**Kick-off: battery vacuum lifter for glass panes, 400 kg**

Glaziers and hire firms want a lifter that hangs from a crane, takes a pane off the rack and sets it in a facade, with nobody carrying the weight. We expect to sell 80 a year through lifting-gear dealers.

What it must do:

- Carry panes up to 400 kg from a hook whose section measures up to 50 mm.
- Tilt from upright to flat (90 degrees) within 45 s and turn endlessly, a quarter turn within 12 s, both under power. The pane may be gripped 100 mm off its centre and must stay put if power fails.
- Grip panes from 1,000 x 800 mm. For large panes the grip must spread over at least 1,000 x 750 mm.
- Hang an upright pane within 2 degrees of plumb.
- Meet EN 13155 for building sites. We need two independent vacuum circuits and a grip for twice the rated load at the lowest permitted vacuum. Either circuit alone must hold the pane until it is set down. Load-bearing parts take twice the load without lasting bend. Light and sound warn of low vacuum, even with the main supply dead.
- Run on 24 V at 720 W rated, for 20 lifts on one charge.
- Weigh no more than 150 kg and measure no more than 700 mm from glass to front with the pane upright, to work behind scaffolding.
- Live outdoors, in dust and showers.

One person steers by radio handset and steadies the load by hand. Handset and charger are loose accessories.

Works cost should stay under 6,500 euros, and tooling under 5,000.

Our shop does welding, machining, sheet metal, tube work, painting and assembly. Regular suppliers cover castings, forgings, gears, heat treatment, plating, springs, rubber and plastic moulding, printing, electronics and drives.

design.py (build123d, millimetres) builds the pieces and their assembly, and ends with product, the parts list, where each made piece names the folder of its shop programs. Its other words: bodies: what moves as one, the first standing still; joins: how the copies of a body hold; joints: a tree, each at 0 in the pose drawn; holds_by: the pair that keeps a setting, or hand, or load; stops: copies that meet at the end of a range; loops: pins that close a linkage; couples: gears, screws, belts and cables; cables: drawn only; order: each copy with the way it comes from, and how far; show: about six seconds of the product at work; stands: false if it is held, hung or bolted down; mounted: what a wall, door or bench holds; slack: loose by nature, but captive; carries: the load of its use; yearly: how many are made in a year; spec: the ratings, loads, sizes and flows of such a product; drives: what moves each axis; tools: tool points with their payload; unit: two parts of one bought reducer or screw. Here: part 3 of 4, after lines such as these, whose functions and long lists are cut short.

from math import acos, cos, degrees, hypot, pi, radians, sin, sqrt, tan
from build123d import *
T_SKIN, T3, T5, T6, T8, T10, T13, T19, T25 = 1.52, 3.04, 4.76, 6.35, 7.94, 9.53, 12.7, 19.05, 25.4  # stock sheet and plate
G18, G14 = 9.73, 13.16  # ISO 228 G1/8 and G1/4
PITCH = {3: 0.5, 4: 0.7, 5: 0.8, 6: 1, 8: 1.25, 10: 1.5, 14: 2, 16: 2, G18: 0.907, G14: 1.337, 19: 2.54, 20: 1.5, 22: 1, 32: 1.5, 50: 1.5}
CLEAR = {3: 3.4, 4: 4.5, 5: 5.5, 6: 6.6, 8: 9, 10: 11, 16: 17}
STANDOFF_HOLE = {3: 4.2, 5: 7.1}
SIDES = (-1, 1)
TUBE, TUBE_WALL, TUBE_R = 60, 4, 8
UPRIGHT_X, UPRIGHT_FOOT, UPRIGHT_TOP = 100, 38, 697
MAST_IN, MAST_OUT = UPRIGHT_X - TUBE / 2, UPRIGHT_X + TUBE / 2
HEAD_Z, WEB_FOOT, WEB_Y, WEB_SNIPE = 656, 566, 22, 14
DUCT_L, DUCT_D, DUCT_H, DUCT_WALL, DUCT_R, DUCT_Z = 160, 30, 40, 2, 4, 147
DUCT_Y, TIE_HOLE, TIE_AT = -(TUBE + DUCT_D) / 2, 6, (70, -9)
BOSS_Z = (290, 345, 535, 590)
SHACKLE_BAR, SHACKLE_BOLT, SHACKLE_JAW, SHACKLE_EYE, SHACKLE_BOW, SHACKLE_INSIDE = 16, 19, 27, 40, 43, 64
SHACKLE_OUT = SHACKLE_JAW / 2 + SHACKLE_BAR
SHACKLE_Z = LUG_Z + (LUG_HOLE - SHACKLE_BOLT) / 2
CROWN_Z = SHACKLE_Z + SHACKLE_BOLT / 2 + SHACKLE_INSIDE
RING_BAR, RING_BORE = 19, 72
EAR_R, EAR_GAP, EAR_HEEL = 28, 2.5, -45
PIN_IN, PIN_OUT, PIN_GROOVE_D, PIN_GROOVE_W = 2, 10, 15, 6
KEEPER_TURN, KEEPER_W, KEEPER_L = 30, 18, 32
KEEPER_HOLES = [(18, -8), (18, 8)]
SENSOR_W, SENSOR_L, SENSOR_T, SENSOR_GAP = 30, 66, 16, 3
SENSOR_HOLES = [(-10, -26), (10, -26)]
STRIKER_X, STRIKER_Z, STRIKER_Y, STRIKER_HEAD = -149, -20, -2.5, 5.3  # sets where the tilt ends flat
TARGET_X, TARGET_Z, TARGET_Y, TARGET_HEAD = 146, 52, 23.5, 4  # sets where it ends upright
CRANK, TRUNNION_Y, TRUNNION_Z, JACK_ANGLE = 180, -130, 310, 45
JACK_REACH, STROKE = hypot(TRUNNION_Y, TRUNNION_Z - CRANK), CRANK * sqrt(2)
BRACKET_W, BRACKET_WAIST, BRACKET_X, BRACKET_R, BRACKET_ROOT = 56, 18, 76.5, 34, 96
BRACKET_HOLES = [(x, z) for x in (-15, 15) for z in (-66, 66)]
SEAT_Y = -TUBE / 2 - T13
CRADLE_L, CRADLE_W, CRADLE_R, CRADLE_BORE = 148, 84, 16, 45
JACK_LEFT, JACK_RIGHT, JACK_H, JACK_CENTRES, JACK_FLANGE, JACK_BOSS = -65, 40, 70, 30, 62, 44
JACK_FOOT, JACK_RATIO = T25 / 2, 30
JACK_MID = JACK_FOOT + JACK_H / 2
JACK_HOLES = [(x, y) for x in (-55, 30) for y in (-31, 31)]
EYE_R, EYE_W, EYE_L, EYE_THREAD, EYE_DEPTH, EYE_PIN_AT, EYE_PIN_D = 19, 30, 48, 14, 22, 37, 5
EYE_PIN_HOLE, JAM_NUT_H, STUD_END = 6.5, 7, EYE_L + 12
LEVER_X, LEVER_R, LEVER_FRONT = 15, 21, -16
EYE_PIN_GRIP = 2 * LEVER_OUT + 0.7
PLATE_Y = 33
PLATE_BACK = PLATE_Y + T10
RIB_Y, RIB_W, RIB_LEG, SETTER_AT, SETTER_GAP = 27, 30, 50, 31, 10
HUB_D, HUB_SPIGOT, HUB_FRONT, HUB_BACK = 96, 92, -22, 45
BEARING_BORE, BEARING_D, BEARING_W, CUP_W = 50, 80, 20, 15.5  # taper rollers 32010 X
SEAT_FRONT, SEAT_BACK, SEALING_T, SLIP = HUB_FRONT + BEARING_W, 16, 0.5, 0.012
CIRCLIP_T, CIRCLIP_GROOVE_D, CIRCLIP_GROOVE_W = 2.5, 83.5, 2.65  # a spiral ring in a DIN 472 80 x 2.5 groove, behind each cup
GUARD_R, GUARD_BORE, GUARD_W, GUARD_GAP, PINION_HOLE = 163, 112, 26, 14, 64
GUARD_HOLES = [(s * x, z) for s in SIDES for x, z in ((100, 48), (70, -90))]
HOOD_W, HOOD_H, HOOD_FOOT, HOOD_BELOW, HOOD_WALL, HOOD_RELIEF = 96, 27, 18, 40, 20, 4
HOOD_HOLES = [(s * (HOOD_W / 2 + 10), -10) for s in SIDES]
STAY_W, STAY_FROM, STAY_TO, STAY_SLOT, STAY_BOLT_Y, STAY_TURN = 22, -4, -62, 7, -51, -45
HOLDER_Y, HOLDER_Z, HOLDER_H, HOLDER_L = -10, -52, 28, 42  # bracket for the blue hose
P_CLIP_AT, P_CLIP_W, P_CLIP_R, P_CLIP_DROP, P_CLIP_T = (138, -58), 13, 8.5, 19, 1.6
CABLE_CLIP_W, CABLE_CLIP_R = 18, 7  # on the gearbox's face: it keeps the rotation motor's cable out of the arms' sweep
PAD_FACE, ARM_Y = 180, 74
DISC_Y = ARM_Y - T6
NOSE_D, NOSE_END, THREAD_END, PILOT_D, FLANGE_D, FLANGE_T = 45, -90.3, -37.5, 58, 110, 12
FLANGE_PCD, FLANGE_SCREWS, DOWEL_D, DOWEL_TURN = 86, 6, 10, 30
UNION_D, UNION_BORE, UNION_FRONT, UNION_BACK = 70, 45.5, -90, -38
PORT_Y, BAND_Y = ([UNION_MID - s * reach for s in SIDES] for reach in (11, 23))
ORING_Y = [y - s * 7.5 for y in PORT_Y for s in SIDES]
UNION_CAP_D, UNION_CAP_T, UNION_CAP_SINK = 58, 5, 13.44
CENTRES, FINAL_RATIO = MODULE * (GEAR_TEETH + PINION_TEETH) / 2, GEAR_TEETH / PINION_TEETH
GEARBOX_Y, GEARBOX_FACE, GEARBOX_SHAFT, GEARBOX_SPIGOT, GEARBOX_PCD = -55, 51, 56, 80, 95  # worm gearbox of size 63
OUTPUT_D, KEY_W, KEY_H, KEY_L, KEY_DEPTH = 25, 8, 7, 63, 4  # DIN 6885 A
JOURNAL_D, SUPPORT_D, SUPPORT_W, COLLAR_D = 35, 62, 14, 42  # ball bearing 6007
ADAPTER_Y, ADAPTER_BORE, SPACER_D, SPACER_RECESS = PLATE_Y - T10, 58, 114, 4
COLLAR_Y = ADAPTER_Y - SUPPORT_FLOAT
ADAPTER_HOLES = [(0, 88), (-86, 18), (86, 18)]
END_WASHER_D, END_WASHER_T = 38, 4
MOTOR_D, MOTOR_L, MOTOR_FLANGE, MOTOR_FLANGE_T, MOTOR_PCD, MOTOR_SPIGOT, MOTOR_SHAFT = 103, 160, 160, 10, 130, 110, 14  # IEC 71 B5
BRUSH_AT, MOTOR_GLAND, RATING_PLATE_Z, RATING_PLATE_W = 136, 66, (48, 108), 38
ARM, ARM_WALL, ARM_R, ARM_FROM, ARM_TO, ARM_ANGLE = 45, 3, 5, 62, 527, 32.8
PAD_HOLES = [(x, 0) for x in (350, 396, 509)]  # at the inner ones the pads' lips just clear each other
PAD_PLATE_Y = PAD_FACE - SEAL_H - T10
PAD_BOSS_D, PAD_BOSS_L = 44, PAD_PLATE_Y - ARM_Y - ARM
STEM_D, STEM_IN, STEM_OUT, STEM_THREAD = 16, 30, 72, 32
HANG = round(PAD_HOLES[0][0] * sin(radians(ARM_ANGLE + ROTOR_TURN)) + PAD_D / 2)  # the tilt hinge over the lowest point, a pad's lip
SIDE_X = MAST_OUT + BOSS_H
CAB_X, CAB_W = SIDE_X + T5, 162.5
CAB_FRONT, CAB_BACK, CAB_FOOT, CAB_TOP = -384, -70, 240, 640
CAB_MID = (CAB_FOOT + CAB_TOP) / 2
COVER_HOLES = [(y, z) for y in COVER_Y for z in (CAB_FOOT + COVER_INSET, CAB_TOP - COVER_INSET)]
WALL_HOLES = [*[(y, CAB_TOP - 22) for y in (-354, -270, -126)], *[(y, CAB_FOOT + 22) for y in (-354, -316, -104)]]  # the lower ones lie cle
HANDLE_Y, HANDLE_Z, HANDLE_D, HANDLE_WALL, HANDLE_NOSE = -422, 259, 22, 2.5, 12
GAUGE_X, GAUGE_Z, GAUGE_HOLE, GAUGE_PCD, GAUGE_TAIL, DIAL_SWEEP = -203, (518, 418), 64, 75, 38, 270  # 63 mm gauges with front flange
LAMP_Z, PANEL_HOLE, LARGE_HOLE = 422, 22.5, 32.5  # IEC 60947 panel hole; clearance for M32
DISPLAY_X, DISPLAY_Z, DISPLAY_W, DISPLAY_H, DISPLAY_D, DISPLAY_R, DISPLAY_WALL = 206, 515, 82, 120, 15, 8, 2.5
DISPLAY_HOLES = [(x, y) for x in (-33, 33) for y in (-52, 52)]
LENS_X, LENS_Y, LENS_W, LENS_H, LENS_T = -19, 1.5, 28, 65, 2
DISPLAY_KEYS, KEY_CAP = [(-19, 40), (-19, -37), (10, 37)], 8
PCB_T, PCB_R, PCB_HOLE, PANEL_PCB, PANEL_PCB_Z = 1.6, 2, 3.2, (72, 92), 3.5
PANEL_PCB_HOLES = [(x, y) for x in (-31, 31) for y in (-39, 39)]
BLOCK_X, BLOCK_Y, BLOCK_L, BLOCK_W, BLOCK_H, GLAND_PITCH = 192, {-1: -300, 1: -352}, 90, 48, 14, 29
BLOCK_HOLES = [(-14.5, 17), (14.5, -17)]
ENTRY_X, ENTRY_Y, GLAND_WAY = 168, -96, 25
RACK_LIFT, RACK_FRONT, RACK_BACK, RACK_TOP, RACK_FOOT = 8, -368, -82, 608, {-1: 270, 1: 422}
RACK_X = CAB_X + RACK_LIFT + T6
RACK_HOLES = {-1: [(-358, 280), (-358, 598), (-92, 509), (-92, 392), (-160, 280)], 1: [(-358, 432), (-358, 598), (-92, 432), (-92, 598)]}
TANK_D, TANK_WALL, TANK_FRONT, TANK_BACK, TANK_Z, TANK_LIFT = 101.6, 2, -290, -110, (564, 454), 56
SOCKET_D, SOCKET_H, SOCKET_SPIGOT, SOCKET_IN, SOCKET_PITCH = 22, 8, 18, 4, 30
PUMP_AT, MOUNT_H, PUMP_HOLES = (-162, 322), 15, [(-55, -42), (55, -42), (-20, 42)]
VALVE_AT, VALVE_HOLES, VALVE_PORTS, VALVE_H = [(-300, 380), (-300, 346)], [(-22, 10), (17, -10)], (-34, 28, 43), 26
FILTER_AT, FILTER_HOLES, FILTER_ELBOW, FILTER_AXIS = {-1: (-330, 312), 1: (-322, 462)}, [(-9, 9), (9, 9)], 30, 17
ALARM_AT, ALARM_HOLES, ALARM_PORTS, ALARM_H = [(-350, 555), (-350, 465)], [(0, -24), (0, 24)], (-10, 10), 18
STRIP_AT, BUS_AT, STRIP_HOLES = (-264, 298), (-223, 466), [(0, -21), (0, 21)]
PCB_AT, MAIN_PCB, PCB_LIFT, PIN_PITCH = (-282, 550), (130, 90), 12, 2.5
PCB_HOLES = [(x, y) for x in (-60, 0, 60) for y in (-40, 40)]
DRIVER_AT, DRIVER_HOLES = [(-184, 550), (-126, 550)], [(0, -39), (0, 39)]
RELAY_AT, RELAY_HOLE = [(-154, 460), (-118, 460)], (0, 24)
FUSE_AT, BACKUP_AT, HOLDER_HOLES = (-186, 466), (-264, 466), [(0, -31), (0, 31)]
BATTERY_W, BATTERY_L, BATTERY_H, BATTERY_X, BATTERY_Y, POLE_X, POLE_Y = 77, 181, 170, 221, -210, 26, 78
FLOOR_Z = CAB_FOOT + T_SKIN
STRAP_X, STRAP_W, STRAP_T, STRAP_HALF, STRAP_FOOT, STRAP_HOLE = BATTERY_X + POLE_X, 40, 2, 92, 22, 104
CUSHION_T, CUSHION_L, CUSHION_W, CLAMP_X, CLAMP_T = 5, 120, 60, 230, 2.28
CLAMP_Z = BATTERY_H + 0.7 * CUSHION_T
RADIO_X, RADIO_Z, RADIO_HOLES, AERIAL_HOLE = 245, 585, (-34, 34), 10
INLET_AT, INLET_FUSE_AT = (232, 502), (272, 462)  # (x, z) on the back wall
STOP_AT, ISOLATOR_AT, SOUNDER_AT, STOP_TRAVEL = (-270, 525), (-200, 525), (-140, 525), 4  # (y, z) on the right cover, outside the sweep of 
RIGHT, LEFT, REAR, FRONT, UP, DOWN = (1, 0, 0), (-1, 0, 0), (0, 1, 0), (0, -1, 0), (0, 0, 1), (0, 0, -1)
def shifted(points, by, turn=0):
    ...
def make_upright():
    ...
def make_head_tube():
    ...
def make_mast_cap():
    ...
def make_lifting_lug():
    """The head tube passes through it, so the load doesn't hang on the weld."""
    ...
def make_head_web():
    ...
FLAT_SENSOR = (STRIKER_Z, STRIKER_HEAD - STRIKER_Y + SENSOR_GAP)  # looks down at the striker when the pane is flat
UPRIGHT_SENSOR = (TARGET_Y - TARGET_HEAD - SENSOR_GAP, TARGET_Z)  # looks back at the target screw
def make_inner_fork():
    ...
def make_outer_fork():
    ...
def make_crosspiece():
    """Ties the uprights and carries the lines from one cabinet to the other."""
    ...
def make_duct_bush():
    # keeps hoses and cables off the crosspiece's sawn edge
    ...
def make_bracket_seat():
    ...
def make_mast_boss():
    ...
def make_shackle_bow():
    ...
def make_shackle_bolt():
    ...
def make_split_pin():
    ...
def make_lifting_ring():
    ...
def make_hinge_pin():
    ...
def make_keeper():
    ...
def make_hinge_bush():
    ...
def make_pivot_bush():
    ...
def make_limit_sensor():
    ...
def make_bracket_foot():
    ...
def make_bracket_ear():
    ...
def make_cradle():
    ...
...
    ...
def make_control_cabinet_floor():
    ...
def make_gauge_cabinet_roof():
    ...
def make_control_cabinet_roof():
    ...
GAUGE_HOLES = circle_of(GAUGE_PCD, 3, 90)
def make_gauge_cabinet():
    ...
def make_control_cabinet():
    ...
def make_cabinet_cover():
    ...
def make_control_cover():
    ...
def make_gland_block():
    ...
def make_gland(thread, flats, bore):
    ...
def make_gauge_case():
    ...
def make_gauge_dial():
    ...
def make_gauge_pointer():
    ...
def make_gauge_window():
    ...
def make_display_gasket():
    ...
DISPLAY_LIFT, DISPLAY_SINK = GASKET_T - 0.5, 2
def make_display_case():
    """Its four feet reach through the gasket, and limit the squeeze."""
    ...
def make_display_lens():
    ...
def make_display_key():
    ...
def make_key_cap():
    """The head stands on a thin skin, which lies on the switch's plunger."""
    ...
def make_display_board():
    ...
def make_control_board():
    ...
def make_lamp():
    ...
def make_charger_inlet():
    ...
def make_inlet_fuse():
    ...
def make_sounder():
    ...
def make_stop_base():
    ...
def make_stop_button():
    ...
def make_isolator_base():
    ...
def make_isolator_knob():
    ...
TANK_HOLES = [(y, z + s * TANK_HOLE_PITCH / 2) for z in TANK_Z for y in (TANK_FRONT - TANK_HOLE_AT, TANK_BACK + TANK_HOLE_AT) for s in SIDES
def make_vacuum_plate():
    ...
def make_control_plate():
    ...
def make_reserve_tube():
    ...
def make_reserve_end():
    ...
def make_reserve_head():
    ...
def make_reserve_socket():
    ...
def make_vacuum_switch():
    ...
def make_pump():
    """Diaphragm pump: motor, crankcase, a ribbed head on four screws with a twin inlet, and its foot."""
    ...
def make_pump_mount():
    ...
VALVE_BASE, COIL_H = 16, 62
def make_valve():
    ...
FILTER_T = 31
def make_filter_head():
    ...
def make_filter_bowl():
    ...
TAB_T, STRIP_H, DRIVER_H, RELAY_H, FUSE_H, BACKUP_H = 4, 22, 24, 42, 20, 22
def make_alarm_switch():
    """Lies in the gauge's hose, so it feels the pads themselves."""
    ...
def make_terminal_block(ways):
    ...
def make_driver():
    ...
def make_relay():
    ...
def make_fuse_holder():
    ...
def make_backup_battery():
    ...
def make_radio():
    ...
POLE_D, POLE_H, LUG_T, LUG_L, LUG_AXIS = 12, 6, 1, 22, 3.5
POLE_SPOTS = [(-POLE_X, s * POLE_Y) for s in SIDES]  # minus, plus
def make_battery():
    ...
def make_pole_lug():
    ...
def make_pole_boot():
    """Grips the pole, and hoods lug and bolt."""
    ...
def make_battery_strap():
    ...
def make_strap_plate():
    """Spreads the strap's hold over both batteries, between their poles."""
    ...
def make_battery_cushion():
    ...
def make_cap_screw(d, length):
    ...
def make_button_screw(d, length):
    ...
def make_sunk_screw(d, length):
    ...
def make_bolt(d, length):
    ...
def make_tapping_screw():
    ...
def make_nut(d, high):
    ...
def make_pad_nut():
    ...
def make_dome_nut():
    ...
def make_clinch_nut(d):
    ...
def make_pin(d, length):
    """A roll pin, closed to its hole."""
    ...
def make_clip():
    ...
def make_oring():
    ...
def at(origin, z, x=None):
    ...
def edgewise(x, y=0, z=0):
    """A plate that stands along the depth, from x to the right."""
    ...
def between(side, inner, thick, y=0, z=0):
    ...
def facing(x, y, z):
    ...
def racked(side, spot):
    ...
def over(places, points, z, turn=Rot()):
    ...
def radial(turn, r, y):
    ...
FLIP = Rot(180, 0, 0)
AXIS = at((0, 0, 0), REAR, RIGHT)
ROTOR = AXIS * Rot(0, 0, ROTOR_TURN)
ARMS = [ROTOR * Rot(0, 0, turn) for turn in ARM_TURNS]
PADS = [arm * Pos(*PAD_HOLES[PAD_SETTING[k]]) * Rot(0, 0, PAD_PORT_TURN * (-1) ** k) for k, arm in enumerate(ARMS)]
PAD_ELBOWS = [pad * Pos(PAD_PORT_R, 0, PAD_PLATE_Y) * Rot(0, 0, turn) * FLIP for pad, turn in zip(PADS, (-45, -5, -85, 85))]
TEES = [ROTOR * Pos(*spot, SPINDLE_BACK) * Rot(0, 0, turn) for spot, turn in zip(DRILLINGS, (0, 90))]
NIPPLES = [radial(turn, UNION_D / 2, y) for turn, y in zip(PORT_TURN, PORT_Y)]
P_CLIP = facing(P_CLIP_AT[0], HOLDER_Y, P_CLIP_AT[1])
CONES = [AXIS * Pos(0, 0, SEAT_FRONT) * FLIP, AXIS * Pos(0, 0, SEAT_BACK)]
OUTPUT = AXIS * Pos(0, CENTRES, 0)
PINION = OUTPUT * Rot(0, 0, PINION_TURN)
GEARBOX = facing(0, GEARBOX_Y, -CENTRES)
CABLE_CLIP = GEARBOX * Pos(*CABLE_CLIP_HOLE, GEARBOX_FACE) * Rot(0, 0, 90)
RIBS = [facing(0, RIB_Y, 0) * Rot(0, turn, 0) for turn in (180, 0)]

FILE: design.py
JACK = Pos(0, TRUNNION_Y, HANG + TRUNNION_Z) * Rot(JACK_ANGLE, 0, 0)
ROD_EYE = edgewise(0, 0, CRANK) * Rot(0, 0, 90 + JACK_ANGLE)
MOTORS = [JACK * JACK_INPUT.location, GEARBOX * STAGE_INPUT.location]
EARS = [(s, x) for s in SIDES for x in (MAST_IN + EAR_GAP, MAST_OUT - EAR_GAP - T10)]
FORK_OUT = MAST_OUT + T8
SENSORS = [at((-FORK_OUT, *FLAT_SENSOR), LEFT, REAR), at((FORK_OUT, *UPRIGHT_SENSOR), RIGHT, DOWN)]
SHACKLE_BOLT_AT = at((0, 0, SHACKLE_Z), RIGHT, UP)
GAUGES = [facing(GAUGE_X, CAB_FRONT, z) for z in GAUGE_Z]
DISPLAY = facing(DISPLAY_X, CAB_FRONT, DISPLAY_Z)
LAMP = facing(DISPLAY_X, CAB_FRONT, LAMP_Z)
COVER_X = CAB_X + CAB_W + T_SKIN
COVERS = [at((s * (COVER_X - T_SKIN), 0, CAB_MID), (s, 0, 0), REAR) for s in SIDES]
INLET, INLET_FUSE = (at((x, CAB_BACK, z), REAR, LEFT) for x, z in (INLET_AT, INLET_FUSE_AT))
STOP, ISOLATOR, SOUNDER = (edgewise(COVER_X, *spot) for spot in (STOP_AT, ISOLATOR_AT, SOUNDER_AT))
RADIO = facing(RADIO_X, CAB_BACK - T_SKIN, RADIO_Z)
BLOCKS = [at((s * BLOCK_X, BLOCK_Y[s], CAB_FOOT - BLOCK_H), UP, RIGHT) for s in SIDES]
TANK_X = -RACK_X - TANK_LIFT
TANK_HEADS = [at((TANK_X, TANK_FRONT, z), FRONT, LEFT) for z in TANK_Z]
CHECKS, SWITCHES, OUTLETS = (over(TANK_HEADS, [(0, k * SOCKET_PITCH)], T3 + SOCKET_H) for k in (-1, 0, 1))
PUMP = racked(-1, PUMP_AT) * Pos(0, 0, MOUNT_H)
VALVES, ALARMS = [racked(-1, spot) for spot in VALVE_AT], [racked(-1, spot) for spot in ALARM_AT]
FILTERS = [racked(s, FILTER_AT[s]) for s in SIDES]
TERMINALS = [racked(-1, STRIP_AT), racked(1, BUS_AT)]
DRIVERS, RELAYS = [racked(1, spot) for spot in DRIVER_AT], [racked(1, spot) for spot in RELAY_AT]
FUSE, BACKUP = racked(1, FUSE_AT), racked(1, BACKUP_AT)
PCB = racked(1, PCB_AT) * Pos(0, 0, PCB_LIFT - T6)
BATTERIES = [at((BATTERY_X + s * BATTERY_W / 2, BATTERY_Y, FLOOR_Z), UP, LEFT) for s in SIDES]  # poles away from the control plate
POLES = [battery * Pos(*spot, BATTERY_H + POLE_H) * Rot(0, 0, -90 * s) for battery in BATTERIES for s, spot in zip(SIDES, POLE_SPOTS)]
STRAP, CLAMP = at((STRAP_X, BATTERY_Y, FLOOR_Z), UP, REAR), at((CLAMP_X, BATTERY_Y, FLOOR_Z + CLAMP_Z), UP, RIGHT)
WALL_CUSHIONS = [edgewise(x, BATTERY_Y, FLOOR_Z + BATTERY_H / 2) for x in (CAB_X + T_SKIN, CAB_X + CAB_W - CUSHION_T)]

if __name__ == "__main__":
    def copies(piece, places):
        return [place * piece for place in places]

    pivot_bush, elbow, small_screw, sheet_screw = make_pivot_bush(), make_elbow(), make_cap_screw(4, 8), make_button_screw(5, 8)
    assembly = Compound(children=[
        *copies(make_upright(), [at((s * UPRIGHT_X, 0, UPRIGHT_FOOT), (s, 0, 0), UP) for s in SIDES]),  # Upright
        at((0, 0, HEAD_Z), UP, RIGHT) * make_head_tube(),  # Head tube-1
        edgewise(-T13 / 2) * make_lifting_lug(),  # Lifting lug-1
        *copies(make_head_web(), [at((0, WEB_Y - T6 / 2, WEB_FOOT), (0, -s, 0), (s, 0, 0)) for s in SIDES]),  # Head web
        *copies(make_mast_cap(), [at((s * UPRIGHT_X, 0, UPRIGHT_TOP), UP, RIGHT) for s in SIDES]),  # Mast cap
        *copies(make_inner_fork(), [between(s, MAST_IN - T8, T8) for s in SIDES]),  # Inner fork
        *copies(make_outer_fork(), [between(s, MAST_OUT, T8) for s in SIDES]),  # Outer fork
        facing(0, DUCT_Y, DUCT_Z) * make_crosspiece(),  # Crosspiece-1
        *copies(make_duct_bush(), [at((s * DUCT_L / 2, DUCT_Y, DUCT_Z), (s, 0, 0), UP) for s in SIDES]),  # Duct bush
        *copies(make_bracket_seat(), [facing(s * UPRIGHT_X, -TUBE / 2, TRUNNION_Z) for s in SIDES]),  # Bracket seat
        *copies(make_mast_boss(), [at((s * MAST_OUT, 0, z), (s, 0, 0)) for s in SIDES for z in BOSS_Z]),  # Mast boss
        at((0, 0, SHACKLE_Z), UP, RIGHT) * make_shackle_bow(),  # Shackle bow-1
        SHACKLE_BOLT_AT * make_shackle_bolt(),  # Shackle bolt-1
        SHACKLE_BOLT_AT * Pos(0, 0, -SHACKLE_OUT - 0.3) * FLIP * make_nut(SHACKLE_BOLT, 16),  # Shackle nut-1
        at((-SHACKLE_OUT - 21, 0, SHACKLE_Z), UP, REAR) * make_split_pin(),  # Split pin-1
        edgewise(0, 0, CROWN_Z + RING_BORE / 2 - 0.1) * make_lifting_ring(),  # Lifting ring-1

        *copies(make_hinge_pin(), [at((s * (FORK_OUT + (T5 - PIN_GROOVE_W) / 2), 0, 0), (s, 0, 0)) for s in SIDES]),  # Hinge pin
        *copies(make_keeper(), [between(s, FORK_OUT, T5) * Rot(0, 0, KEEPER_TURN) for s in SIDES]),  # Keeper
        *copies(make_button_screw(5, 12), [at((s * (FORK_OUT + T5), *p), (s, 0, 0)) for s in SIDES for p in shifted(KEEPER_HOLES, (0, 0), KEEPER_TURN)]),  # Keeper screw
        *copies(make_limit_sensor(), SENSORS),  # Limit sensor
        *copies(make_cap_screw(4, 20), over(SENSORS, SENSOR_HOLES, SENSOR_T - 2)),  # Sensor screw
        *copies(make_bracket_foot(), [at((s * UPRIGHT_X, SEAT_Y, TRUNNION_Z), FRONT, (s, 0, 0)) for s in SIDES]),  # Bracket foot
        *copies(make_bracket_ear(), [between(s, BRACKET_X, T10, TRUNNION_Y, TRUNNION_Z) for s in SIDES]),  # Bracket ear
        *copies(make_cap_screw(10, 20), over([facing(s * UPRIGHT_X, SEAT_Y, TRUNNION_Z) for s in SIDES], BRACKET_HOLES, T8)),  # Bracket screw
        *copies(pivot_bush, [at((s * BRACKET_X, TRUNNION_Y, TRUNNION_Z), (s, 0, 0)) for s in SIDES]),  # Pivot bush
        *copies(pivot_bush, [at((s * T25 / 2, 0, CRANK), (-s, 0, 0)) for s in SIDES]),  # Pivot bush
        JACK * make_cradle(),  # Cradle-1
        *copies(make_trunnion_pin(), [at((s * CRADLE_L / 2, TRUNNION_Y, TRUNNION_Z), (s, 0, 0)) for s in SIDES]),  # Trunnion pin
        JACK * make_jack_case(),  # Jack case-1
        *copies(make_ring(30, 47, 11), [JACK * Pos(0, 0, JACK_MID) * turn * Pos(0, 0, 12) for turn in (Rot(), FLIP)]),  # Jack thrust bearing
        JACK * Pos(0, 0, JACK_MID) * make_jack_wheel(),  # Jack wheel-1
        MOTORS[0] * make_jack_worm(),  # Jack worm-1
        JACK * Pos(0, 0, -JACK_REACH) * make_jack_screw(),  # Jack screw-1
        *copies(make_cap_screw(8, 90), over([JACK], JACK_HOLES, JACK_FOOT + JACK_H)),  # Jack bolt
        ROD_EYE * make_rod_eye(),  # Rod eye-1
        ROD_EYE * Pos(EYE_PIN_AT, 0, -12) * make_pin(EYE_PIN_D, 24),  # Cross pin-1
        JACK * Pos(0, 0, EYE_L - JACK_REACH) * make_nut(EYE_THREAD, JAM_NUT_H),  # Jam nut-1
        edgewise(-EYE_PIN_GRIP / 2, 0, CRANK) * make_eye_pin(),  # Eye pin-1
        at((EYE_PIN_GRIP / 2 + 0.1, 0, CRANK), RIGHT, DOWN) * make_clip(),  # Eye pin clip-1
        *copies(make_motor_stator(), MOTORS),  # Motor stator
        *copies(make_motor_armature(), MOTORS),  # Motor armature
        *copies(make_brush_cover(), [motor * Pos(0, 0, BRUSH_AT) * Rot(0, 0, 45 + 90 * k) for motor in MOTORS for k in range(4)]),  # Brush cover
        *copies(make_motor_cap(), over(MOTORS, [(0, 0)], MOTOR_L - 3)),  # Motor cap
        *copies(make_cap_screw(8, 20), over(MOTORS, MOTOR_HOLES, MOTOR_FLANGE_T)),  # Motor screw

        facing(0, PLATE_BACK, 0) * make_carrier_plate(),  # Carrier plate-1
        AXIS * make_hub(),  # Hub-1
        *copies(make_hinge_ear(), [between(s, x, T10) for s, x in EARS]),  # Hinge ear

        *copies(make_hinge_bush(), [at((s * (UPRIGHT_X + k * (TUBE / 2 - EAR_GAP)), 0, 0), (-s * k, 0, 0)) for s in SIDES for k in SIDES]),  # Hinge bush
        *copies(make_crank_plate(), [between(s, LEVER_X, T10, 0, CRANK) for s in SIDES]),  # Crank plate
        *copies(make_rib(), RIBS),  # Rib
        AXIS * Rot(0, 0, STAY_TURN) * Plane((HUB_D / 2, 0, 0), x_dir=UP, z_dir=RIGHT).location * make_union_stay(),  # Union stay-1
        at((RIB_OUT, HOLDER_Y, HOLDER_Z), REAR, RIGHT) * make_hose_bracket(),  # Hose bracket-1
        P_CLIP * make_p_clip(12.4, P_CLIP_R, P_CLIP_W, 5),  # P clip-1
        P_CLIP * Pos(0, 0, P_CLIP_T) * sheet_screw,  # P clip screw-1
        facing(STRIKER_X, STRIKER_Y, STRIKER_Z) * make_bolt(8, 45),  # Striker-1
        facing(STRIKER_X, PLATE_Y, STRIKER_Z) * make_nut(8, 6.8),  # Striker nut-1
        facing(TARGET_X, TARGET_Y, TARGET_Z) * make_bolt(6, 20),  # Target screw-1
        facing(TARGET_X, PLATE_Y, TARGET_Z) * make_nut(6, 5.2),  # Target nut-1
        facing(0, PLATE_BACK + T_SKIN, 0) * make_guard_face(),  # Guard face-1
        AXIS * Pos(0, 0, PLATE_BACK + T_SKIN) * Rot(0, 0, 90 + GUARD_GAP) * make_guard_band(),  # Guard band-1
        *copies(sheet_screw, [at((x, PLATE_BACK + T_SKIN, z), REAR) for x, z in GUARD_HOLES + shifted(HOOD_HOLES, (0, -CENTRES))]),  # Guard screw
        facing(0, PLATE_BACK + HOOD_H, -CENTRES) * make_pinion_hood(),  # Pinion hood-1
        *copies(make_circlip(), over(CONES, [(0, 0)], -CIRCLIP_T)),  # Hub circlip
        *copies(make_bearing_cup(), CONES),  # Spindle bearing cup
        *copies(make_bearing_cone(), CONES),  # Spindle bearing cone
        *copies(make_sealing_ring(), over(CONES, [(0, 0)], BEARING_W)),  # Sealing disc
        ROTOR * Pos(0, 0, HUB_FRONT - SEALING_T) * FLIP * make_spindle_nut(),  # Spindle nut-1
        ROTOR * make_spindle(),  # Spindle-1
        *copies(make_port_plug(), over([ROTOR], DRILLINGS, NOSE_END + 0.5, FLIP)),  # Port plug
        TEES[0] * make_tee(TEE_H[0]),  # Short tee-1
        TEES[1] * make_tee(TEE_H[1]),  # Long tee-1
        AXIS * make_union_body(),  # Union body-1
        *copies(make_oring(), [AXIS * Pos(0, 0, y) for y in ORING_Y]),  # Union O ring
        *copies(make_guide_ring(), [AXIS * Pos(0, 0, y) for y in BAND_Y]),  # Union guide ring
        ROTOR * Pos(0, 0, NOSE_END) * FLIP * make_union_cap(),  # Union cap-1
        ROTOR * Pos(0, 0, NOSE_END - UNION_CAP_T) * FLIP * make_sunk_screw(6, 16),  # Union cap screw-1
        radial(STAY_TURN, UNION_D / 2 + 19, STAY_BOLT_Y) * make_bolt(6, 25),  # Stay bolt-1
        radial(STAY_TURN, UNION_D / 2, STAY_BOLT_Y) * make_nut(6, 5.2),  # Stay nut-1
        *copies(make_nipple(), NIPPLES),  # Union nipple
        *copies(make_hose_clip(), [nipple * Pos(0, 0, HOSE_CLIP_AT) * Rot(0, 0, -90 * s) for nipple, s in zip(NIPPLES, (1, -1))]),  # Hose clip

        ROTOR * Pos(0, 0, DISC_Y - T19) * make_gear(),  # Gear-1
        ROTOR * Pos(0, 0, DISC_Y) * make_gear_shield(),  # Gear shield-1
        *copies(make_button_screw(4, 8), over([ROTOR], SHIELD_HOLES, DISC_Y + T_SKIN)),  # Shield screw
        PINION * make_pinion(),  # Pinion-1
        PINION * Pos(OUTPUT_D / 2 - KEY_DEPTH, 0, GEARBOX_Y) * Rot(0, 90, 0) * make_key(),  # Pinion key-1
        GEARBOX * Pos(0, 0, GEARBOX_SHAFT) * make_end_washer(),  # End washer-1
        GEARBOX * Pos(0, 0, GEARBOX_SHAFT + END_WASHER_T) * make_bolt(8, 20),  # End bolt-1
        OUTPUT * make_pinion_housing(),  # Pinion housing-1
        OUTPUT * Pos(0, 0, COLLAR_Y - SUPPORT_W) * make_ring(45.06, SUPPORT_D, SUPPORT_W),  # Pinion bearing outer-1
        OUTPUT * Pos(0, 0, COLLAR_Y - SUPPORT_W) * make_ring(JOURNAL_D, 45, SUPPORT_W),  # Pinion bearing inner-1
        facing(0, PLATE_Y, -CENTRES) * make_gearbox_adapter(),  # Gearbox adapter-1
        *copies(make_sunk_screw(8, 50), over([OUTPUT], GEARBOX_HOLES, PLATE_Y)),  # Gearbox screw
        *copies(make_ring(10.5, 25, 4), over([facing(0, ADAPTER_Y, -CENTRES)], ADAPTER_HOLES, 0)),  # Adapter washer
        *copies(make_ring(10.7, 16.6, 2), over([facing(0, ADAPTER_Y, -CENTRES)], ADAPTER_HOLES, 4)),  # Adapter lock washer
        *copies(make_bolt(10, 25), over([facing(0, ADAPTER_Y, -CENTRES)], ADAPTER_HOLES, 6)),  # Adapter bolt
        *copies(make_bolt(8, 30), [rib * SETTER.location * Pos(0, 0, 30 - SETTER_GAP) for rib in RIBS]),  # Setting screw
        *copies(make_nut(8, 6.8), [rib * SETTER.location * Pos(0, 0, T6) for rib in RIBS]),  # Setting nut
        GEARBOX * make_gearbox_case(),  # Gearbox case-1
        CABLE_CLIP * make_p_clip(9.4, CABLE_CLIP_R, CABLE_CLIP_W, 8),  # Cable clip-1
        CABLE_CLIP * Pos(0, 0, P_CLIP_T) * make_cap_screw(8, 16),  # Cable clip screw-1
        *copies(make_ring(40.05, 68, 15), [GEARBOX * turn * Pos(0, 0, 30) for turn in (Rot(), FLIP)]),  # Gearbox bearing
        *copies(make_lip_seal(40, 68, 7), [GEARBOX * turn * Pos(0, 0, GEARBOX_FACE - 4) for turn in (Rot(), FLIP)]),  # Gearbox seal
        PINION * Pos(0, 0, GEARBOX_Y) * make_worm_wheel(),  # Worm wheel-1
        GEARBOX * WORM_AXIS.location * make_worm_shaft(),  # Worm shaft-1
        GEARBOX * make_stage_case(),  # First stage case-1
        MOTORS[1] * make_stage_pinion(),  # First stage pinion-1

        ROTOR * Pos(0, 0, DISC_Y) * make_front_disc(),  # Front disc-1
        ROTOR * Pos(0, 0, ARM_Y + ARM) * make_rear_disc(),  # Rear disc-1
        *copies(make_arm(), over(ARMS, [(0, 0)], ARM_Y + ARM / 2)),  # Arm
        *copies(make_arm_sleeve(), over(ARMS, PAD_HOLES, ARM_Y)),  # Arm sleeve
        *copies(make_cap_screw(10, 35), over([ROTOR], FLANGE_HOLES, SPINDLE_BACK)),  # Flange screw
        ROTOR * Pos(*DOWEL_AT, SPINDLE_BACK - 35) * make_pin(DOWEL_D, 35),  # Flange dowel-1
        *copies(make_pad_plate(), over(PADS, [(0, 0)], PAD_PLATE_Y)),  # Pad plate
        *copies(make_pad_boss(), over(PADS, [(0, 0)], ARM_Y + ARM)),  # Pad boss
        *copies(make_pad_seal(), over(PADS, [(0, 0)], PAD_PLATE_Y)),  # Pad seal
        *copies(make_pad_stem(), over(PADS, [(0, 0)], ARM_Y + ARM)),  # Pad stem
        *copies(make_ring(CLEAR[STEM_D], 44, 4), over(PADS, [(0, 0)], ARM_Y, FLIP)),  # Pad washer
        *copies(make_pad_nut(), over(PADS, [(0, 0)], ARM_Y - 4, FLIP)),  # Pad nut
        *copies(elbow, PAD_ELBOWS),  # Pad elbow

        *copies(make_side_plate(), [between(s, SIDE_X, T5) for s in SIDES]),  # Side plate
        edgewise(-HANDLE_L / 2, HANDLE_Y, HANDLE_Z) * make_handlebar(),  # Handlebar-1
        *copies(make_handlebar_end(), [at((s * SIDE_X, HANDLE_Y, HANDLE_Z), (s, 0, 0)) for s in SIDES]),  # Handlebar end
        *copies(make_ring(8.4, 16, 1.6), [at((s * CAB_X, HANDLE_Y, HANDLE_Z), (s, 0, 0)) for s in SIDES]),  # Handlebar washer
        *copies(make_dome_nut(), [at((s * (CAB_X + 1.6), HANDLE_Y, HANDLE_Z), (s, 0, 0)) for s in SIDES]),  # Dome nut
        *copies(make_bolt(8, 16), [at((s * CAB_X, 0, z), (s, 0, 0)) for s in SIDES for z in BOSS_Z]),  # Side bolt
        edgewise(-CAB_X) * make_gauge_cabinet(),  # Gauge cabinet-1
        edgewise(CAB_X) * make_control_cabinet(),  # Control cabinet-1
        at((-CAB_X, 0, CAB_FOOT), UP, REAR) * make_gauge_cabinet_floor(),  # Gauge cabinet floor-1
        at((CAB_X, 0, CAB_FOOT), UP, REAR) * make_control_cabinet_floor(),  # Control cabinet floor-1
        at((-CAB_X, 0, CAB_TOP), DOWN, REAR) * make_gauge_cabinet_roof(),  # Gauge cabinet roof-1
        at((CAB_X, 0, CAB_TOP), DOWN, REAR) * make_control_cabinet_roof(),  # Control cabinet roof-1
        COVERS[0] * make_cabinet_cover(),  # Cabinet cover-1
        COVERS[1] * make_control_cover(),  # Control cover-1
        *copies(make_ring(5.3, 10, 1), [at((s * (CAB_X + T_SKIN), *p), (s, 0, 0)) for s in SIDES for p in WALL_HOLES]),  # Cabinet washer
        *copies(sheet_screw, [at((s * (CAB_X + T_SKIN + 1), *p), (s, 0, 0)) for s in SIDES for p in WALL_HOLES]),  # Cabinet screw
        *copies(make_button_screw(4, 8), [at((s * COVER_X, *p), (s, 0, 0)) for s in SIDES for p in COVER_HOLES]),  # Cover screw
        *copies(make_clinch_nut(4), [at((s * (COVER_X - 2 * T_SKIN), *p), (-s, 0, 0)) for s in SIDES for p in COVER_HOLES]),  # Cover nut
        *copies(make_gland_block(), BLOCKS),  # Gland block
        *copies(make_cap_screw(4, 20), over(BLOCKS, BLOCK_HOLES, 0, FLIP)),  # Block screw
        *copies(make_clinch_nut(4), over(BLOCKS, BLOCK_HOLES, BLOCK_H + T_SKIN)),  # Block nut
        *copies(make_gland(20, 24, 12.5), over(BLOCKS, [(k * GLAND_PITCH, 0) for k in (-1, 0, 1)], 0, FLIP * Rot(0, 0, 30))),  # Gland
        *copies(make_gland(32, 35, 23), [at((s * ENTRY_X, ENTRY_Y, CAB_FOOT), DOWN, RIGHT) for s in SIDES]),  # Bundle gland
        *copies(make_nut(32, 5), [at((s * ENTRY_X, ENTRY_Y, FLOOR_Z), UP, RIGHT) for s in SIDES]),  # Gland nut
        *copies(make_gauge_case(), GAUGES),  # Gauge case
        *copies(make_gauge_dial(), GAUGES),  # Gauge dial
        *copies(make_gauge_pointer(), over(GAUGES, [(0, 0)], 1, Rot(0, 0, -45))),  # Gauge pointer
        *copies(make_gauge_window(), over(GAUGES, [(0, 0)], 5)),  # Gauge window
        *copies(make_button_screw(3, 8), over(GAUGES, GAUGE_HOLES, 2)),  # Gauge screw
        *copies(make_clinch_nut(3), over(GAUGES, GAUGE_HOLES, -T_SKIN, FLIP)),  # Gauge nut
        DISPLAY * make_display_gasket(),  # Display gasket-1
        DISPLAY * Pos(0, 0, DISPLAY_LIFT) * make_display_case(),  # Display case-1
        DISPLAY * Pos(LENS_X, LENS_Y, DISPLAY_LIFT + DISPLAY_D - DISPLAY_WALL - LENS_T) * make_display_lens(),  # Display lens-1
        DISPLAY * Pos(0, 0, DISPLAY_LIFT + PANEL_PCB_Z) * make_display_board(),  # Display board-1
        *copies(make_display_key(), over([DISPLAY], DISPLAY_KEYS, DISPLAY_LIFT + PANEL_PCB_Z + PCB_T)),  # Display key
        *copies(make_key_cap(), over([DISPLAY], DISPLAY_KEYS, DISPLAY_LIFT + DISPLAY_D - DISPLAY_WALL)),  # Key cap
        *copies(make_tapping_screw(), over([DISPLAY], PANEL_PCB_HOLES, DISPLAY_LIFT + PANEL_PCB_Z, FLIP)),  # Display board screw
        *copies(make_cap_screw(3, 20), over([DISPLAY], DISPLAY_HOLES, DISPLAY_LIFT + DISPLAY_D - DISPLAY_SINK)),  # Display screw
        *copies(make_clinch_nut(3), over([DISPLAY], DISPLAY_HOLES, -T_SKIN, FLIP)),  # Display nut
        LAMP * make_lamp(),  # Green lamp-1
        INLET * make_charger_inlet(),  # Charger inlet-1
        INLET_FUSE * make_inlet_fuse(),  # Inlet fuse-1
        SOUNDER * make_sounder(),  # Sounder-1
        STOP * make_stop_base(),  # Stop switch-1
        STOP * make_stop_button(),  # Stop button-1
        *copies(make_nut(22, 5), over([LAMP, INLET, INLET_FUSE, STOP, SOUNDER], [(0, 0)], -T_SKIN, FLIP)),  # Panel nut
        ISOLATOR * make_isolator_base(),  # Isolator switch-1
        ISOLATOR * make_isolator_knob(),  # Isolator knob-1
        ISOLATOR * Pos(0, 0, -T_SKIN) * FLIP * make_nut(32, 5),  # Isolator nut-1

        between(-1, RACK_X - T6, T6) * make_vacuum_plate(),  # Vacuum plate-1
        between(1, RACK_X - T6, T6) * make_control_plate(),  # Control plate-1
        *copies(make_ring(5, STANDOFF_HOLE[5], RACK_LIFT), [at((s * CAB_X, *p), (s, 0, 0)) for s in SIDES for p in RACK_HOLES[s]]),  # Plate standoff
        *copies(make_cap_screw(5, 12), [racked(s, p) for s in SIDES for p in RACK_HOLES[s]]),  # Plate screw
        *copies(make_reserve_tube(), [head * FLIP for head in TANK_HEADS]),  # Reserve tube
        *copies(make_reserve_head(), TANK_HEADS),  # Reserve head
        *copies(make_reserve_end(), [at((TANK_X, TANK_BACK, z), REAR, LEFT) for z in TANK_Z]),  # Reserve end
        *copies(make_reserve_socket(), over(TANK_HEADS, [(0, k * SOCKET_PITCH) for k in (-1, 0, 1)], T3)),  # Reserve socket
        *copies(make_cap_screw(5, 8), [racked(-1, p) * Pos(0, 0, T3) for p in TANK_HOLES]),  # Reserve screw
        *copies(make_elbow(CHECK_H), CHECKS),  # Check valve
        *copies(make_vacuum_switch(), SWITCHES),  # Vacuum switch
        *copies(elbow, OUTLETS),  # Reserve elbow
        PUMP * make_pump(),  # Vacuum pump-1
        *copies(make_pump_mount(), over([PUMP], PUMP_HOLES, -MOUNT_H)),  # Pump mount
        *copies(small_screw, over([PUMP], PUMP_HOLES, 3)),  # Pump screw
        *copies(make_valve(), VALVES),  # Release valve
        *copies(make_cap_screw(4, 20), over(VALVES, VALVE_HOLES, VALVE_BASE)),  # Valve screw
        *copies(make_alarm_switch(), ALARMS),  # Alarm switch
        *copies(small_screw, over(ALARMS, ALARM_HOLES, TAB_T)),  # Alarm switch screw
        *copies(make_filter_head(), FILTERS),  # Filter head
        *copies(make_filter_bowl(), over(FILTERS, [(0, -12)], FILTER_AXIS, Rot(90, 0, 0))),  # Filter bowl
        *copies(make_cap_screw(4, 35), over(FILTERS, FILTER_HOLES, FILTER_T)),  # Filter screw
        TERMINALS[0] * make_terminal_block(4),  # Terminal block-1
        TERMINALS[1] * make_terminal_block(6),  # Distribution block-1
        *copies(make_driver(), DRIVERS),  # Motor driver
        *copies(make_relay(), RELAYS),  # Power relay
        FUSE * make_fuse_holder(),  # Fuse holder-1
        BACKUP * make_backup_battery(),  # Backup battery-1
        *copies(small_screw, over(TERMINALS, STRIP_HOLES, TAB_T) + over(DRIVERS, DRIVER_HOLES, TAB_T)),  # Tab screw
        *copies(small_screw, over(RELAYS, [RELAY_HOLE], TAB_T) + over([FUSE, BACKUP], HOLDER_HOLES, TAB_T)),  # Tab screw
        PCB * make_control_board(),  # Control board-1
        *copies(make_ring(3, STANDOFF_HOLE[3], PCB_LIFT), over([PCB], PCB_HOLES, -PCB_LIFT)),  # Board standoff
        *copies(make_cap_screw(3, 8), over([PCB], PCB_HOLES, PCB_T)),  # Board screw
        RADIO * make_radio(),  # Radio receiver-1
        *copies(make_button_screw(4, 8), over([RADIO], [(x, 0) for x in RADIO_HOLES], -T_SKIN, FLIP)),  # Radio screw
        *copies(make_battery(), BATTERIES),  # Battery
        *copies(make_pole_lug(), POLES),  # Pole lug
        *copies(make_bolt(5, 8), over(POLES, [(0, 0)], LUG_T)),  # Pole bolt
        *copies(make_pole_boot(), POLES),  # Pole boot
        STRAP * make_battery_strap(),  # Battery strap-1
        CLAMP * make_strap_plate(),  # Strap plate-1
        *copies(make_battery_cushion(), [CLAMP * Pos(0, 0, -CUSHION_T), *WALL_CUSHIONS]),  # Battery cushion
        *copies(make_clinch_nut(5), over([STRAP], [(s * STRAP_HOLE, 0) for s in SIDES], STRAP_T)),  # Strap nut
        *copies(sheet_screw, over([STRAP], [(s * STRAP_HOLE, 0) for s in SIDES], -T_SKIN, FLIP)),  # Strap screw
    ])


# ---------------------------------------------------------------- pieces, joins and order

def world(point):
    return [round(v, 3) for v in Vector(point) + Vector(0, 0, HANG)]


def tip(place, *local):
    return (place * Pos(*local)).position - Vector(0, 0, HANG)


def way(place, *local):
    return list(tip(place, *local) - tip(place, 0, 0, 0))


def some(name, last, first=1):
    return [f"{name}-{k}" for k in range(first, last + 1)]


def share(name, each, k):
    """The copies that belong to the kth of several like groups."""
    return some(name, each * k, each * (k - 1) + 1)


def each(*names, k=1):
    return [f"{name}-{k}" for name in names]


def made(material, finish, *names):
    return {name: {"folder": name.lower().replace(" ", "_"), "material": material, "finish": finish} for name in names}


def thread(male, d, start, end):
    return {"male": male, "d": d, "pitch": PITCH[d], "from": list(start), "to": list(end)}


def tapped(d, points, z0, z1, plane=Plane.XY):
    return [thread(False, d, plane.from_local_coords((*p, z0)), plane.from_local_coords((*p, z1))) for p in points]


def stub(d, length):
    return [thread(True, d, (0, 0, 0), (0, 0, -length))]


def bought(what, finish, material, grams, threads=()):
    return {"bought": what, "finish": finish, "material": material, "grams": grams, **({"threads": list(threads)} if threads else {})}


def put(names, way=None, travel=40, path=None):
    names = [names] if isinstance(names, str) else names
    return {"put": names, **({"path": path} if path else {"from": list(way), "travel": travel} if way else {})}


def group(name, *steps):
    return {"group": name, "steps": list(steps)}


ZINC, GREY, SILVER, BLACK, RED = "zinc steel", "#bfc2c0 paint", "#b4b5b8 paint", "black plastic", "#c0222e paint"
JACK_UNIT = "worm gearbox jack 10 kN, 30:1, with travelling lead screw Tr20x4, M14 end with cross hole, run-out collar and IEC 71 B5 input"
GEARBOX_UNIT = "worm gearbox size 63, 100:1, with helical first stage 3:1 and IEC 71 B5 input"
MOTOR_UNIT = "permanent-magnet DC motor 24 V 250 W 3000 rpm, IEC 71 B5"
GAUGE_UNIT = "vacuum gauge 63 mm, 0 to -1 bar, front flange, G1/4 with push-in elbow"
FILTER_UNIT = "vacuum line filter G1/4 with push-in elbows"
STOP_UNIT, ISOLATOR_UNIT = "latching emergency stop switch 22 mm, 24 V 6 A, normally closed", "two-pole battery isolator switch 24 V 50 A"
CABINETS = {1: "Gauge cabinet", 2: "Control cabinet"}
NUT_THREAD = lambda d, high: tapped(d, [(0, 0)], 0, high)

PIECES = {
    **made("structural steel S355", ZINC, "Upright", "Head tube", "Lifting lug", "Head web", "Mast cap", "Inner fork", "Outer fork", "Crosspiece", "Bracket seat",
           "Mast boss", "Keeper", "Bracket foot", "Bracket ear", "Cradle", "Rod eye", "Carrier plate", "Hub", "Hinge ear", "Crank plate", "Union stay",
           "Gearbox adapter", "End washer", "Front disc", "Rear disc", "Arm", "Arm sleeve", "Side plate"),
    **made("mild steel S235", ZINC, "Rib", "Handlebar end", "Reserve tube", "Reserve head", "Reserve end", "Reserve socket", "Battery strap", "Strap plate", "Hose bracket"),
    **made("mild steel S235", "black paint", "Handlebar"),
    **made("alloy steel 42CrMo4", ZINC, "Hinge pin", "Trunnion pin", "Eye pin", "Pad stem"),
    **made("alloy steel 42CrMo4", "chrome", "Spindle"),
    **made("alloy steel 42CrMo4", "blackened steel", "Pinion", "Gear"),
    **made("phosphor bronze", "bronze", "Hinge bush", "Pivot bush"),
    **made("steel DC01", ZINC, "Guard face", "Guard band", "Pinion hood", "Gear shield"),
    **made("steel DC01", GREY, "Cabinet cover", "Control cover", *[name + part for name in CABINETS.values() for part in ("", " floor", " roof")]),
    **made("aluminium 6061-T6", "aluminium", "Union body", "Union cap", "Pinion housing", "Pad plate", "Pad boss", "Vacuum plate", "Control plate"),
    **made("rubber EPDM", "black rubber", "Pad seal", "Display gasket"),
    **made("foam", "black rubber", "Battery cushion"),
    **made("PA12", BLACK, "Duct bush"),
    **made("acetal (POM)", "#a9a9a6 plastic", "Gland block"),
    **made("PA12", "#c4c6c4 plastic", "Display case"),
    **made("acrylic", "#23272d plastic", "Display lens"),
    **made("FR4", "green plastic", "Control board", "Display board"),
    **{name: {"bought": size, "finish": "black rubber" if "ORING" in size else ZINC} for size, names in {
        "ISO4762 M3x8": ["Board screw"], "ISO4762 M3x20": ["Display screw"], "ISO4762 M4x8": ["Pump screw", "Tab screw", "Alarm switch screw"],
        "ISO4762 M4x20": ["Sensor screw", "Block screw", "Valve screw"], "ISO4762 M4x35": ["Filter screw"], "ISO4762 M5x8": ["Reserve screw"],
        "ISO4762 M5x12": ["Plate screw"], "ISO4762 M8x16": ["Cable clip screw"], "ISO4762 M8x20": ["Motor screw"], "ISO4762 M8x90": ["Jack bolt"], "ISO4762 M10x20": ["Bracket screw"],
        "ISO4762 M10x35": ["Flange screw"], "ISO7380 M3x8": ["Gauge screw"], "ISO7380 M4x8": ["Cover screw", "Radio screw", "Shield screw"],
        "ISO7380 M5x8": ["Guard screw", "Cabinet screw", "Strap screw", "P clip screw"], "ISO7380 M5x12": ["Keeper screw"], "ISO10642 M6x16": ["Union cap screw"],
        "ISO10642 M8x50": ["Gearbox screw"], "ISO4017 M6x25": ["Stay bolt"], "ISO4017 M8x16": ["Side bolt"], "ISO4017 M8x20": ["End bolt"],
        "ISO4017 M8x30": ["Setting screw"], "ISO4017 M10x25": ["Adapter bolt"], "ISO4017 M8x45": ["Striker"], "TAPPING 2.9x9.5": ["Display board screw"],
        "ISO4017 M6x20": ["Target screw"], "ISO4032 M6": ["Stay nut", "Target nut"], "ISO7089 M5": ["Cabinet washer"], "ISO4032 M8": ["Striker nut", "Setting nut"], "ISO7040 M16": ["Pad nut"], "DIN1587 M8": ["Dome nut"], "ISO7089 M8": ["Handlebar washer"],
        "DIN6799 12": ["Eye pin clip"], "ISO4035 M14": ["Jam nut"], "ISO4017 M5x8": ["Pole bolt"],
        "CLINCH M3": ["Gauge nut", "Display nut"], "CLINCH M4": ["Cover nut", "Block nut"], "CLINCH M5": ["Strap nut"],
        "STANDOFF M3x12": ["Board standoff"], "STANDOFF M5x8": ["Plate standoff"], "ORING 45x2.5": ["Union O ring"]}.items() for name in names},
    "Shackle bow": bought("bow shackle 3.25 t", ZINC, "steel", 480),
    "Shackle bolt": bought("shackle safety bolt 3/4 inch", RED, "steel", 250, [thread(True, SHACKLE_BOLT, (0, 0, -SHACKLE_OUT + 3), (0, 0, -60))]),
    "Shackle nut": bought("shackle nut 3/4 inch UNC", RED, "steel", 50, NUT_THREAD(SHACKLE_BOLT, 16)),
    "Split pin": {**bought("split pin ISO 1234 4x28", "stainless steel", "stainless steel", 3), "set": True},
    "Lifting ring": bought("forged weldless lifting ring 19 x 72, 3 t", ZINC, "steel", 630),
    "Limit sensor": bought("inductive proximity sensor 24 V, NPN, flat block, IP67", BLACK, "plastic", 60),
    "Jack case": bought(JACK_UNIT, "aluminium", "aluminium", 2100, tapped(8, MOTOR_HOLES, 0, -MOTOR_FLANGE_T - 2, JACK_INPUT)),
    "Jack thrust bearing": bought(JACK_UNIT, "steel", "steel", 65),
    "Jack wheel": bought(JACK_UNIT, "bronze", "bronze", 310),
    "Jack worm": bought(JACK_UNIT, "steel", "steel", 180),
    "Jack screw": bought(JACK_UNIT, "blackened steel", "steel", 1030, [thread(True, EYE_THREAD, (0, 0, STUD_END), (0, 0, EYE_L - EYE_DEPTH))]),
    "Motor stator": bought(MOTOR_UNIT, SILVER, "steel", 3500),
    "Motor armature": bought(MOTOR_UNIT, "steel", "steel", 2000),
    "Brush cover": bought(MOTOR_UNIT, BLACK, "plastic", 10),
    "Motor cap": bought(MOTOR_UNIT, BLACK, "plastic", 5),
    "Spindle bearing cup": bought("taper roller bearing 32010 X", "steel", "steel", 130),
    "Spindle bearing cone": bought("taper roller bearing 32010 X", "steel", "steel", 240),
    "Hub circlip": {**bought("internal two-turn spiral retaining ring 80x2.5, without lugs", "blackened steel", "spring steel", 24), "flexible": True},

    "Sealing disc": bought("dished steel sealing disc for 32010 X", ZINC, "steel", 15),
    "Union guide ring": {**bought("split PTFE guide ring 45x48.1x2.5", "#6b5a45 plastic", "PTFE", 1.5), "flexible": True},
    "Hose clip": bought("worm-drive hose clip 8-12", "stainless steel", "stainless steel", 8),
    "P clip": bought("rubber-lined P-clip for 12 mm hose", "black rubber", "steel", 9),
    "Cable clip": bought("rubber-lined P-clip for 9 mm cable, M8 fixing hole", "black rubber", "steel", 10),
    "Spindle nut": bought("self-locking slotted shaft nut GUK M50x1.5", ZINC, "steel", 160, NUT_THREAD(BEARING_BORE, 14)),
    "Port plug": bought("sealing plug DIN 906 R1/4", "brass", "brass", 7, stub(G14, 7.5)),
    "Short tee": bought("push-in tee G1/4 for 10 mm hose", "nickel", "brass", 40, stub(G14, 8)),
    "Long tee": bought("extended push-in tee G1/4 for 10 mm hose", "nickel", "brass", 50, stub(G14, 8)),
    "Union nipple": bought("hose fitting for 12 mm hose, R1/8 taper thread with sealant", "nickel", "brass", 20, stub(G18, 8)),
    "Pad elbow": bought("push-in swivel elbow G1/4 for 10 mm hose", "nickel", "brass", 32, stub(G14, 8)),
    "Reserve elbow": bought("push-in swivel elbow G1/4 for 8 mm hose", "nickel", "brass", 32, stub(G14, 8)),
    "Check valve": bought("non-return valve G1/4 for vacuum, with push-in elbow", "brass", "brass", 55, stub(G14, 8)),
    "Pinion key": bought("parallel key DIN 6885 A 8x7x63", "steel", "steel", 27),
    "Pinion bearing outer": bought("ball bearing 6007-2RS", "steel", "steel", 100),
    "Pinion bearing inner": bought("ball bearing 6007-2RS", "steel", "steel", 55),
    "Gearbox case": bought(GEARBOX_UNIT, SILVER, "aluminium", 3000,
                           tapped(8, GEARBOX_HOLES, -GEARBOX_FACE, 17 - GEARBOX_FACE) + tapped(8, [CABLE_CLIP_HOLE], GEARBOX_FACE, GEARBOX_FACE - 17)),
    "Gearbox bearing": bought(GEARBOX_UNIT, "steel", "steel", 190),
    "Gearbox seal": bought(GEARBOX_UNIT, "#1e2a44 plastic", "rubber NBR", 20),
    "Worm wheel": bought(GEARBOX_UNIT, "steel", "bronze", 1900),
    "Worm shaft": bought(GEARBOX_UNIT, "steel", "steel", 1100),
    "First stage case": bought(GEARBOX_UNIT, SILVER, "aluminium", 1400, tapped(8, MOTOR_HOLES, 0, -MOTOR_FLANGE_T - 2, STAGE_INPUT)),
    "First stage pinion": bought(GEARBOX_UNIT, "steel", "steel", 180),
    "Adapter washer": bought("heavy washer DIN 7349 10.5x25x4", ZINC, "steel", 13),
    "Adapter lock washer": bought("wedge-locking washer pair M10", "stainless steel", "stainless steel", 2),
    "Cross pin": bought("slotted roll pin ISO 8752 5x24", "blackened steel", "steel", 2),
    "Flange dowel": bought("slotted roll pin ISO 8752 10x35", "blackened steel", "steel", 13),
    "Key cap": bought("soft TPU key cap 8x8 on a sealing membrane", "#dcdedc plastic", "TPU", 0.4),
    "Distribution block": bought("two-pole distribution block 2 x 6 ways, 24 V 50 A, with 30, 10 and 3 A fuses in its outlets", "#9a9c9e plastic", "plastic", 80),
    "Pad washer": bought("heavy washer 17x44x4", ZINC, "steel", 40),
    "Gland": bought("cable gland M20x1.5", "#a9a9a6 plastic", "PA6", 10, stub(20, 9)),
    "Bundle gland": bought("cable gland M32x1.5 with multi-hole insert", BLACK, "PA6", 25, stub(32, 9)),
    "Gland nut": bought("gland locknut M32x1.5", BLACK, "PA6", 4, NUT_THREAD(32, 5)),
    "Isolator nut": bought("panel nut M32x1.5", BLACK, "PA6", 4, NUT_THREAD(32, 5)),
    "Panel nut": bought("panel nut M22x1", BLACK, "PA6", 2, NUT_THREAD(22, 5)),
    "Gauge case": bought(GAUGE_UNIT, "stainless steel", "stainless steel", 190),
    "Gauge dial": bought(GAUGE_UNIT, "white paint", "aluminium", 6),
    "Gauge pointer": bought(GAUGE_UNIT, "#1f4f86 paint", "aluminium", 0.4),
    "Gauge window": bought(GAUGE_UNIT, "clear", "PC", 6),
    "Display key": bought("tactile switch 6x6x7", BLACK, "plastic", 0.5),
    "Green lamp": bought("LED pilot lamp 22 mm, green, 24 V 0.5 W", "#19c878 plastic", "plastic", 18, stub(22, 14)),
    "Charger inlet": bought("charger socket 22 mm with sprung cap, 24 V 10 A", BLACK, "plastic", 24, stub(22, 14)),
    "Inlet fuse": bought("panel fuse holder 22 mm with 10 A fuse, 32 V", BLACK, "plastic", 25, stub(22, 14)),
    "Sounder": bought("panel buzzer 22 mm with red flasher, 6 to 30 V, 100 dB, 0.5 W", "#c0222e plastic", "plastic", 25, stub(22, 14)),
    "Stop switch": bought(STOP_UNIT, "#e8c21a plastic", "plastic", 30, stub(22, 14)),
    "Stop button": bought(STOP_UNIT, "#c0222e plastic", "plastic", 12),
    "Isolator switch": bought(ISOLATOR_UNIT, BLACK, "plastic", 90, stub(32, 14)),
    "Isolator knob": bought(ISOLATOR_UNIT, "#c0222e plastic", "plastic", 14),
    "Vacuum switch": bought("vacuum switch G1/4, 24 V, closes at -0.72 bar and opens at -0.65", "brass", "brass", 70, stub(G14, 8)),
    "Alarm switch": bought("in-line vacuum pressure sensor with switching contact, for 6 mm hose, 24 V, opens at -0.6 bar", BLACK, "plastic", 35),
    "Vacuum pump": bought("diaphragm vacuum pump 24 V 80 W, 32 l/min", "dark grey paint", "aluminium", 2200),
    "Pump mount": bought("rubber bobbin mount 15x15 M4", "black rubber", "rubber NR", 7, stub(4, 6) + tapped(4, [(0, 0)], MOUNT_H, MOUNT_H - 7)),
    "Release valve": bought("3/2 solenoid valve for vacuum 24 V 6 W, open to the reserve when dead", "brass", "brass", 380),
    "Filter head": bought(FILTER_UNIT, BLACK, "plastic", 70),
    "Filter bowl": bought(FILTER_UNIT, "clear", "PC", 12),
    "Terminal block": bought("double-deck terminal block 8-way, 24 V 10 A", "#9a9c9e plastic", "plastic", 50),
    "Motor driver": bought("reversing DC motor driver 24 V 30 A with braking and current limit", "black paint", "aluminium", 150),
    "Power relay": bought("power relay 24 V 50 A", BLACK, "plastic", 50),
    "Fuse holder": bought("fuse holder with 40 A fuse, 32 V", BLACK, "plastic", 35),
    "Backup battery": bought("9 V backup battery in its holder", BLACK, "plastic", 60),
    "Radio receiver": bought("radio remote control receiver 24 V 2 W with aerial, stop relay and two-key release relay", "dark grey plastic", "plastic", 150, tapped(4, [(x, 0) for x in RADIO_HOLES], 0, 9)),
    "Battery": bought("sealed lead-acid battery 12 V 24 Ah", "dark grey plastic", "ABS", 6900, tapped(5, POLE_SPOTS, BATTERY_H + POLE_H, BATTERY_H + POLE_H - 10)),
    "Pole lug": bought("crimp ring terminal M5 for 6 mm2", "tin", "copper", 3),
    "Pole boot": bought("insulating rubber boot for a 12 mm pole", "black rubber", "rubber EPDM", 4),
}
for name, threads in {"Pad boss": NUT_THREAD(STEM_D, PAD_BOSS_L), "Pad stem": [thread(True, STEM_D, (0, 0, 0), (0, 0, STEM_IN))]}.items():
    PIECES[name]["threads"] = threads

TWO = tuple(zip((1, 2), SIDES))
FOUR = (1, 2, 3, 4)
STANDOFFS = {1: some("Plate standoff", 5), 2: some("Plate standoff", 9, 6)}

# Welds are MIG fillets; the pads' bosses, the reserves, the cabinets and the guard are TIG welded.
# Pad stems, and every screw in metal that has no lock nut or lock washer, go in with medium thread locker; the covers' screws go in dry.
JOINS = [[a, b, how] for how, pairs in {
    "weld": [("Head tube-1", ["Lifting lug-1", *some("Head web", 2)]),
             *[(f"Upright-{k}", ["Head tube-1", "Crosspiece-1", *each("Head web", "Mast cap", "Inner fork", "Outer fork", "Bracket seat", k=k), *share("Mast boss", 4, k)]) for k, _ in TWO],
             *[(f"Bracket foot-{k}", [f"Bracket ear-{k}"]) for k, _ in TWO],
             ("Carrier plate-1", ["Hub-1", *some("Hinge ear", 4), *some("Crank plate", 2), *some("Rib", 2), "Hose bracket-1"]),
             ("Battery strap-1", ["Strap plate-1"]),
             ("Hub-1", ["Union stay-1", *some("Crank plate", 2)]), ("Guard face-1", ["Guard band-1"]),
             ("Front disc-1", some("Arm", 4)), ("Rear disc-1", some("Arm", 4)), *[(f"Pad plate-{k}", [f"Pad boss-{k}"]) for k in FOUR],
             *[(f"Arm-{k}", share("Arm sleeve", len(PAD_HOLES), k)) for k in FOUR],
             *[(f"{name}-1", each(f"{name} floor", f"{name} roof")) for name in CABINETS.values()],
             *[(f"Reserve tube-{k}", each("Reserve head", "Reserve end", k=k)) for k, _ in TWO],
             *[(f"Reserve head-{k}", share("Reserve socket", 3, k)) for k, _ in TWO]],
    "press": [*[(f"Hinge ear-{k}", [f"Hinge bush-{k}"]) for k in FOUR], *[(f"Bracket ear-{k}", [f"Pivot bush-{k}"]) for k, _ in TWO],
              ("Rod eye-1", some("Pivot bush", 4, 3)), ("Jack screw-1", ["Cross pin-1"]), ("Cradle-1", some("Trunnion pin", 2)),
              ("Hub-1", some("Spindle bearing cup", 2)), ("Spindle-1", ["Flange dowel-1", "Spindle bearing cone-2"]),
              ("Pinion-1", ["Pinion bearing inner-1"]), ("Handlebar-1", some("Handlebar end", 2)),
              ("Gauge cabinet-1", [*STANDOFFS[1], *some("Gauge nut", 6)]), ("Control cabinet-1", [*STANDOFFS[2], *some("Display nut", 4)]),
              *[(f"{name} floor-1", share("Cover nut", 4, k)[::2] + share("Block nut", 2, k)) for k, name in CABINETS.items()],
              *[(f"{name} roof-1", share("Cover nut", 4, k)[1::2]) for k, name in CABINETS.items()],
              ("Control plate-1", some("Board standoff", len(PCB_HOLES))), ("Battery strap-1", some("Strap nut", 2)),
              *[(f"Battery-{k}", share("Pole boot", 2, k)) for k, _ in TWO]],
    "clamp": [(f"Union nipple-{k}", [f"Hose clip-{k}"]) for k, _ in TWO],
    "snap": [("Eye pin-1", ["Eye pin clip-1"]), ("Hub-1", some("Hub circlip", 2)), ("Union body-1", some("Union guide ring", 2)),
             *[(f"Pad plate-{k}", [f"Pad seal-{k}"]) for k in FOUR]],  # the seals are stretched over the rims
    "glue": [("Display case-1", ["Display lens-1", *some("Key cap", 3)]), ("Strap plate-1", ["Battery cushion-1"]), ("Control cabinet-1", ["Battery cushion-2"]),
             ("Control cover-1", ["Battery cushion-3"]), ("Crosspiece-1", some("Duct bush", 2))],
    "solder": [("Display board-1", some("Display key", 3))],
}.items() for b, others in pairs for a in others]

ALONG_SCREW, ALONG_MOTOR = way(JACK, 0, 0, 1), way(MOTORS[0], 0, 0, 1)


def motor(k, comes):
    return [put([*each("Motor stator", "Motor armature", "Motor cap", k=k), *share("Brush cover", 4, k)], comes, 60), put(share("Motor screw", 4, k), comes, 30)]
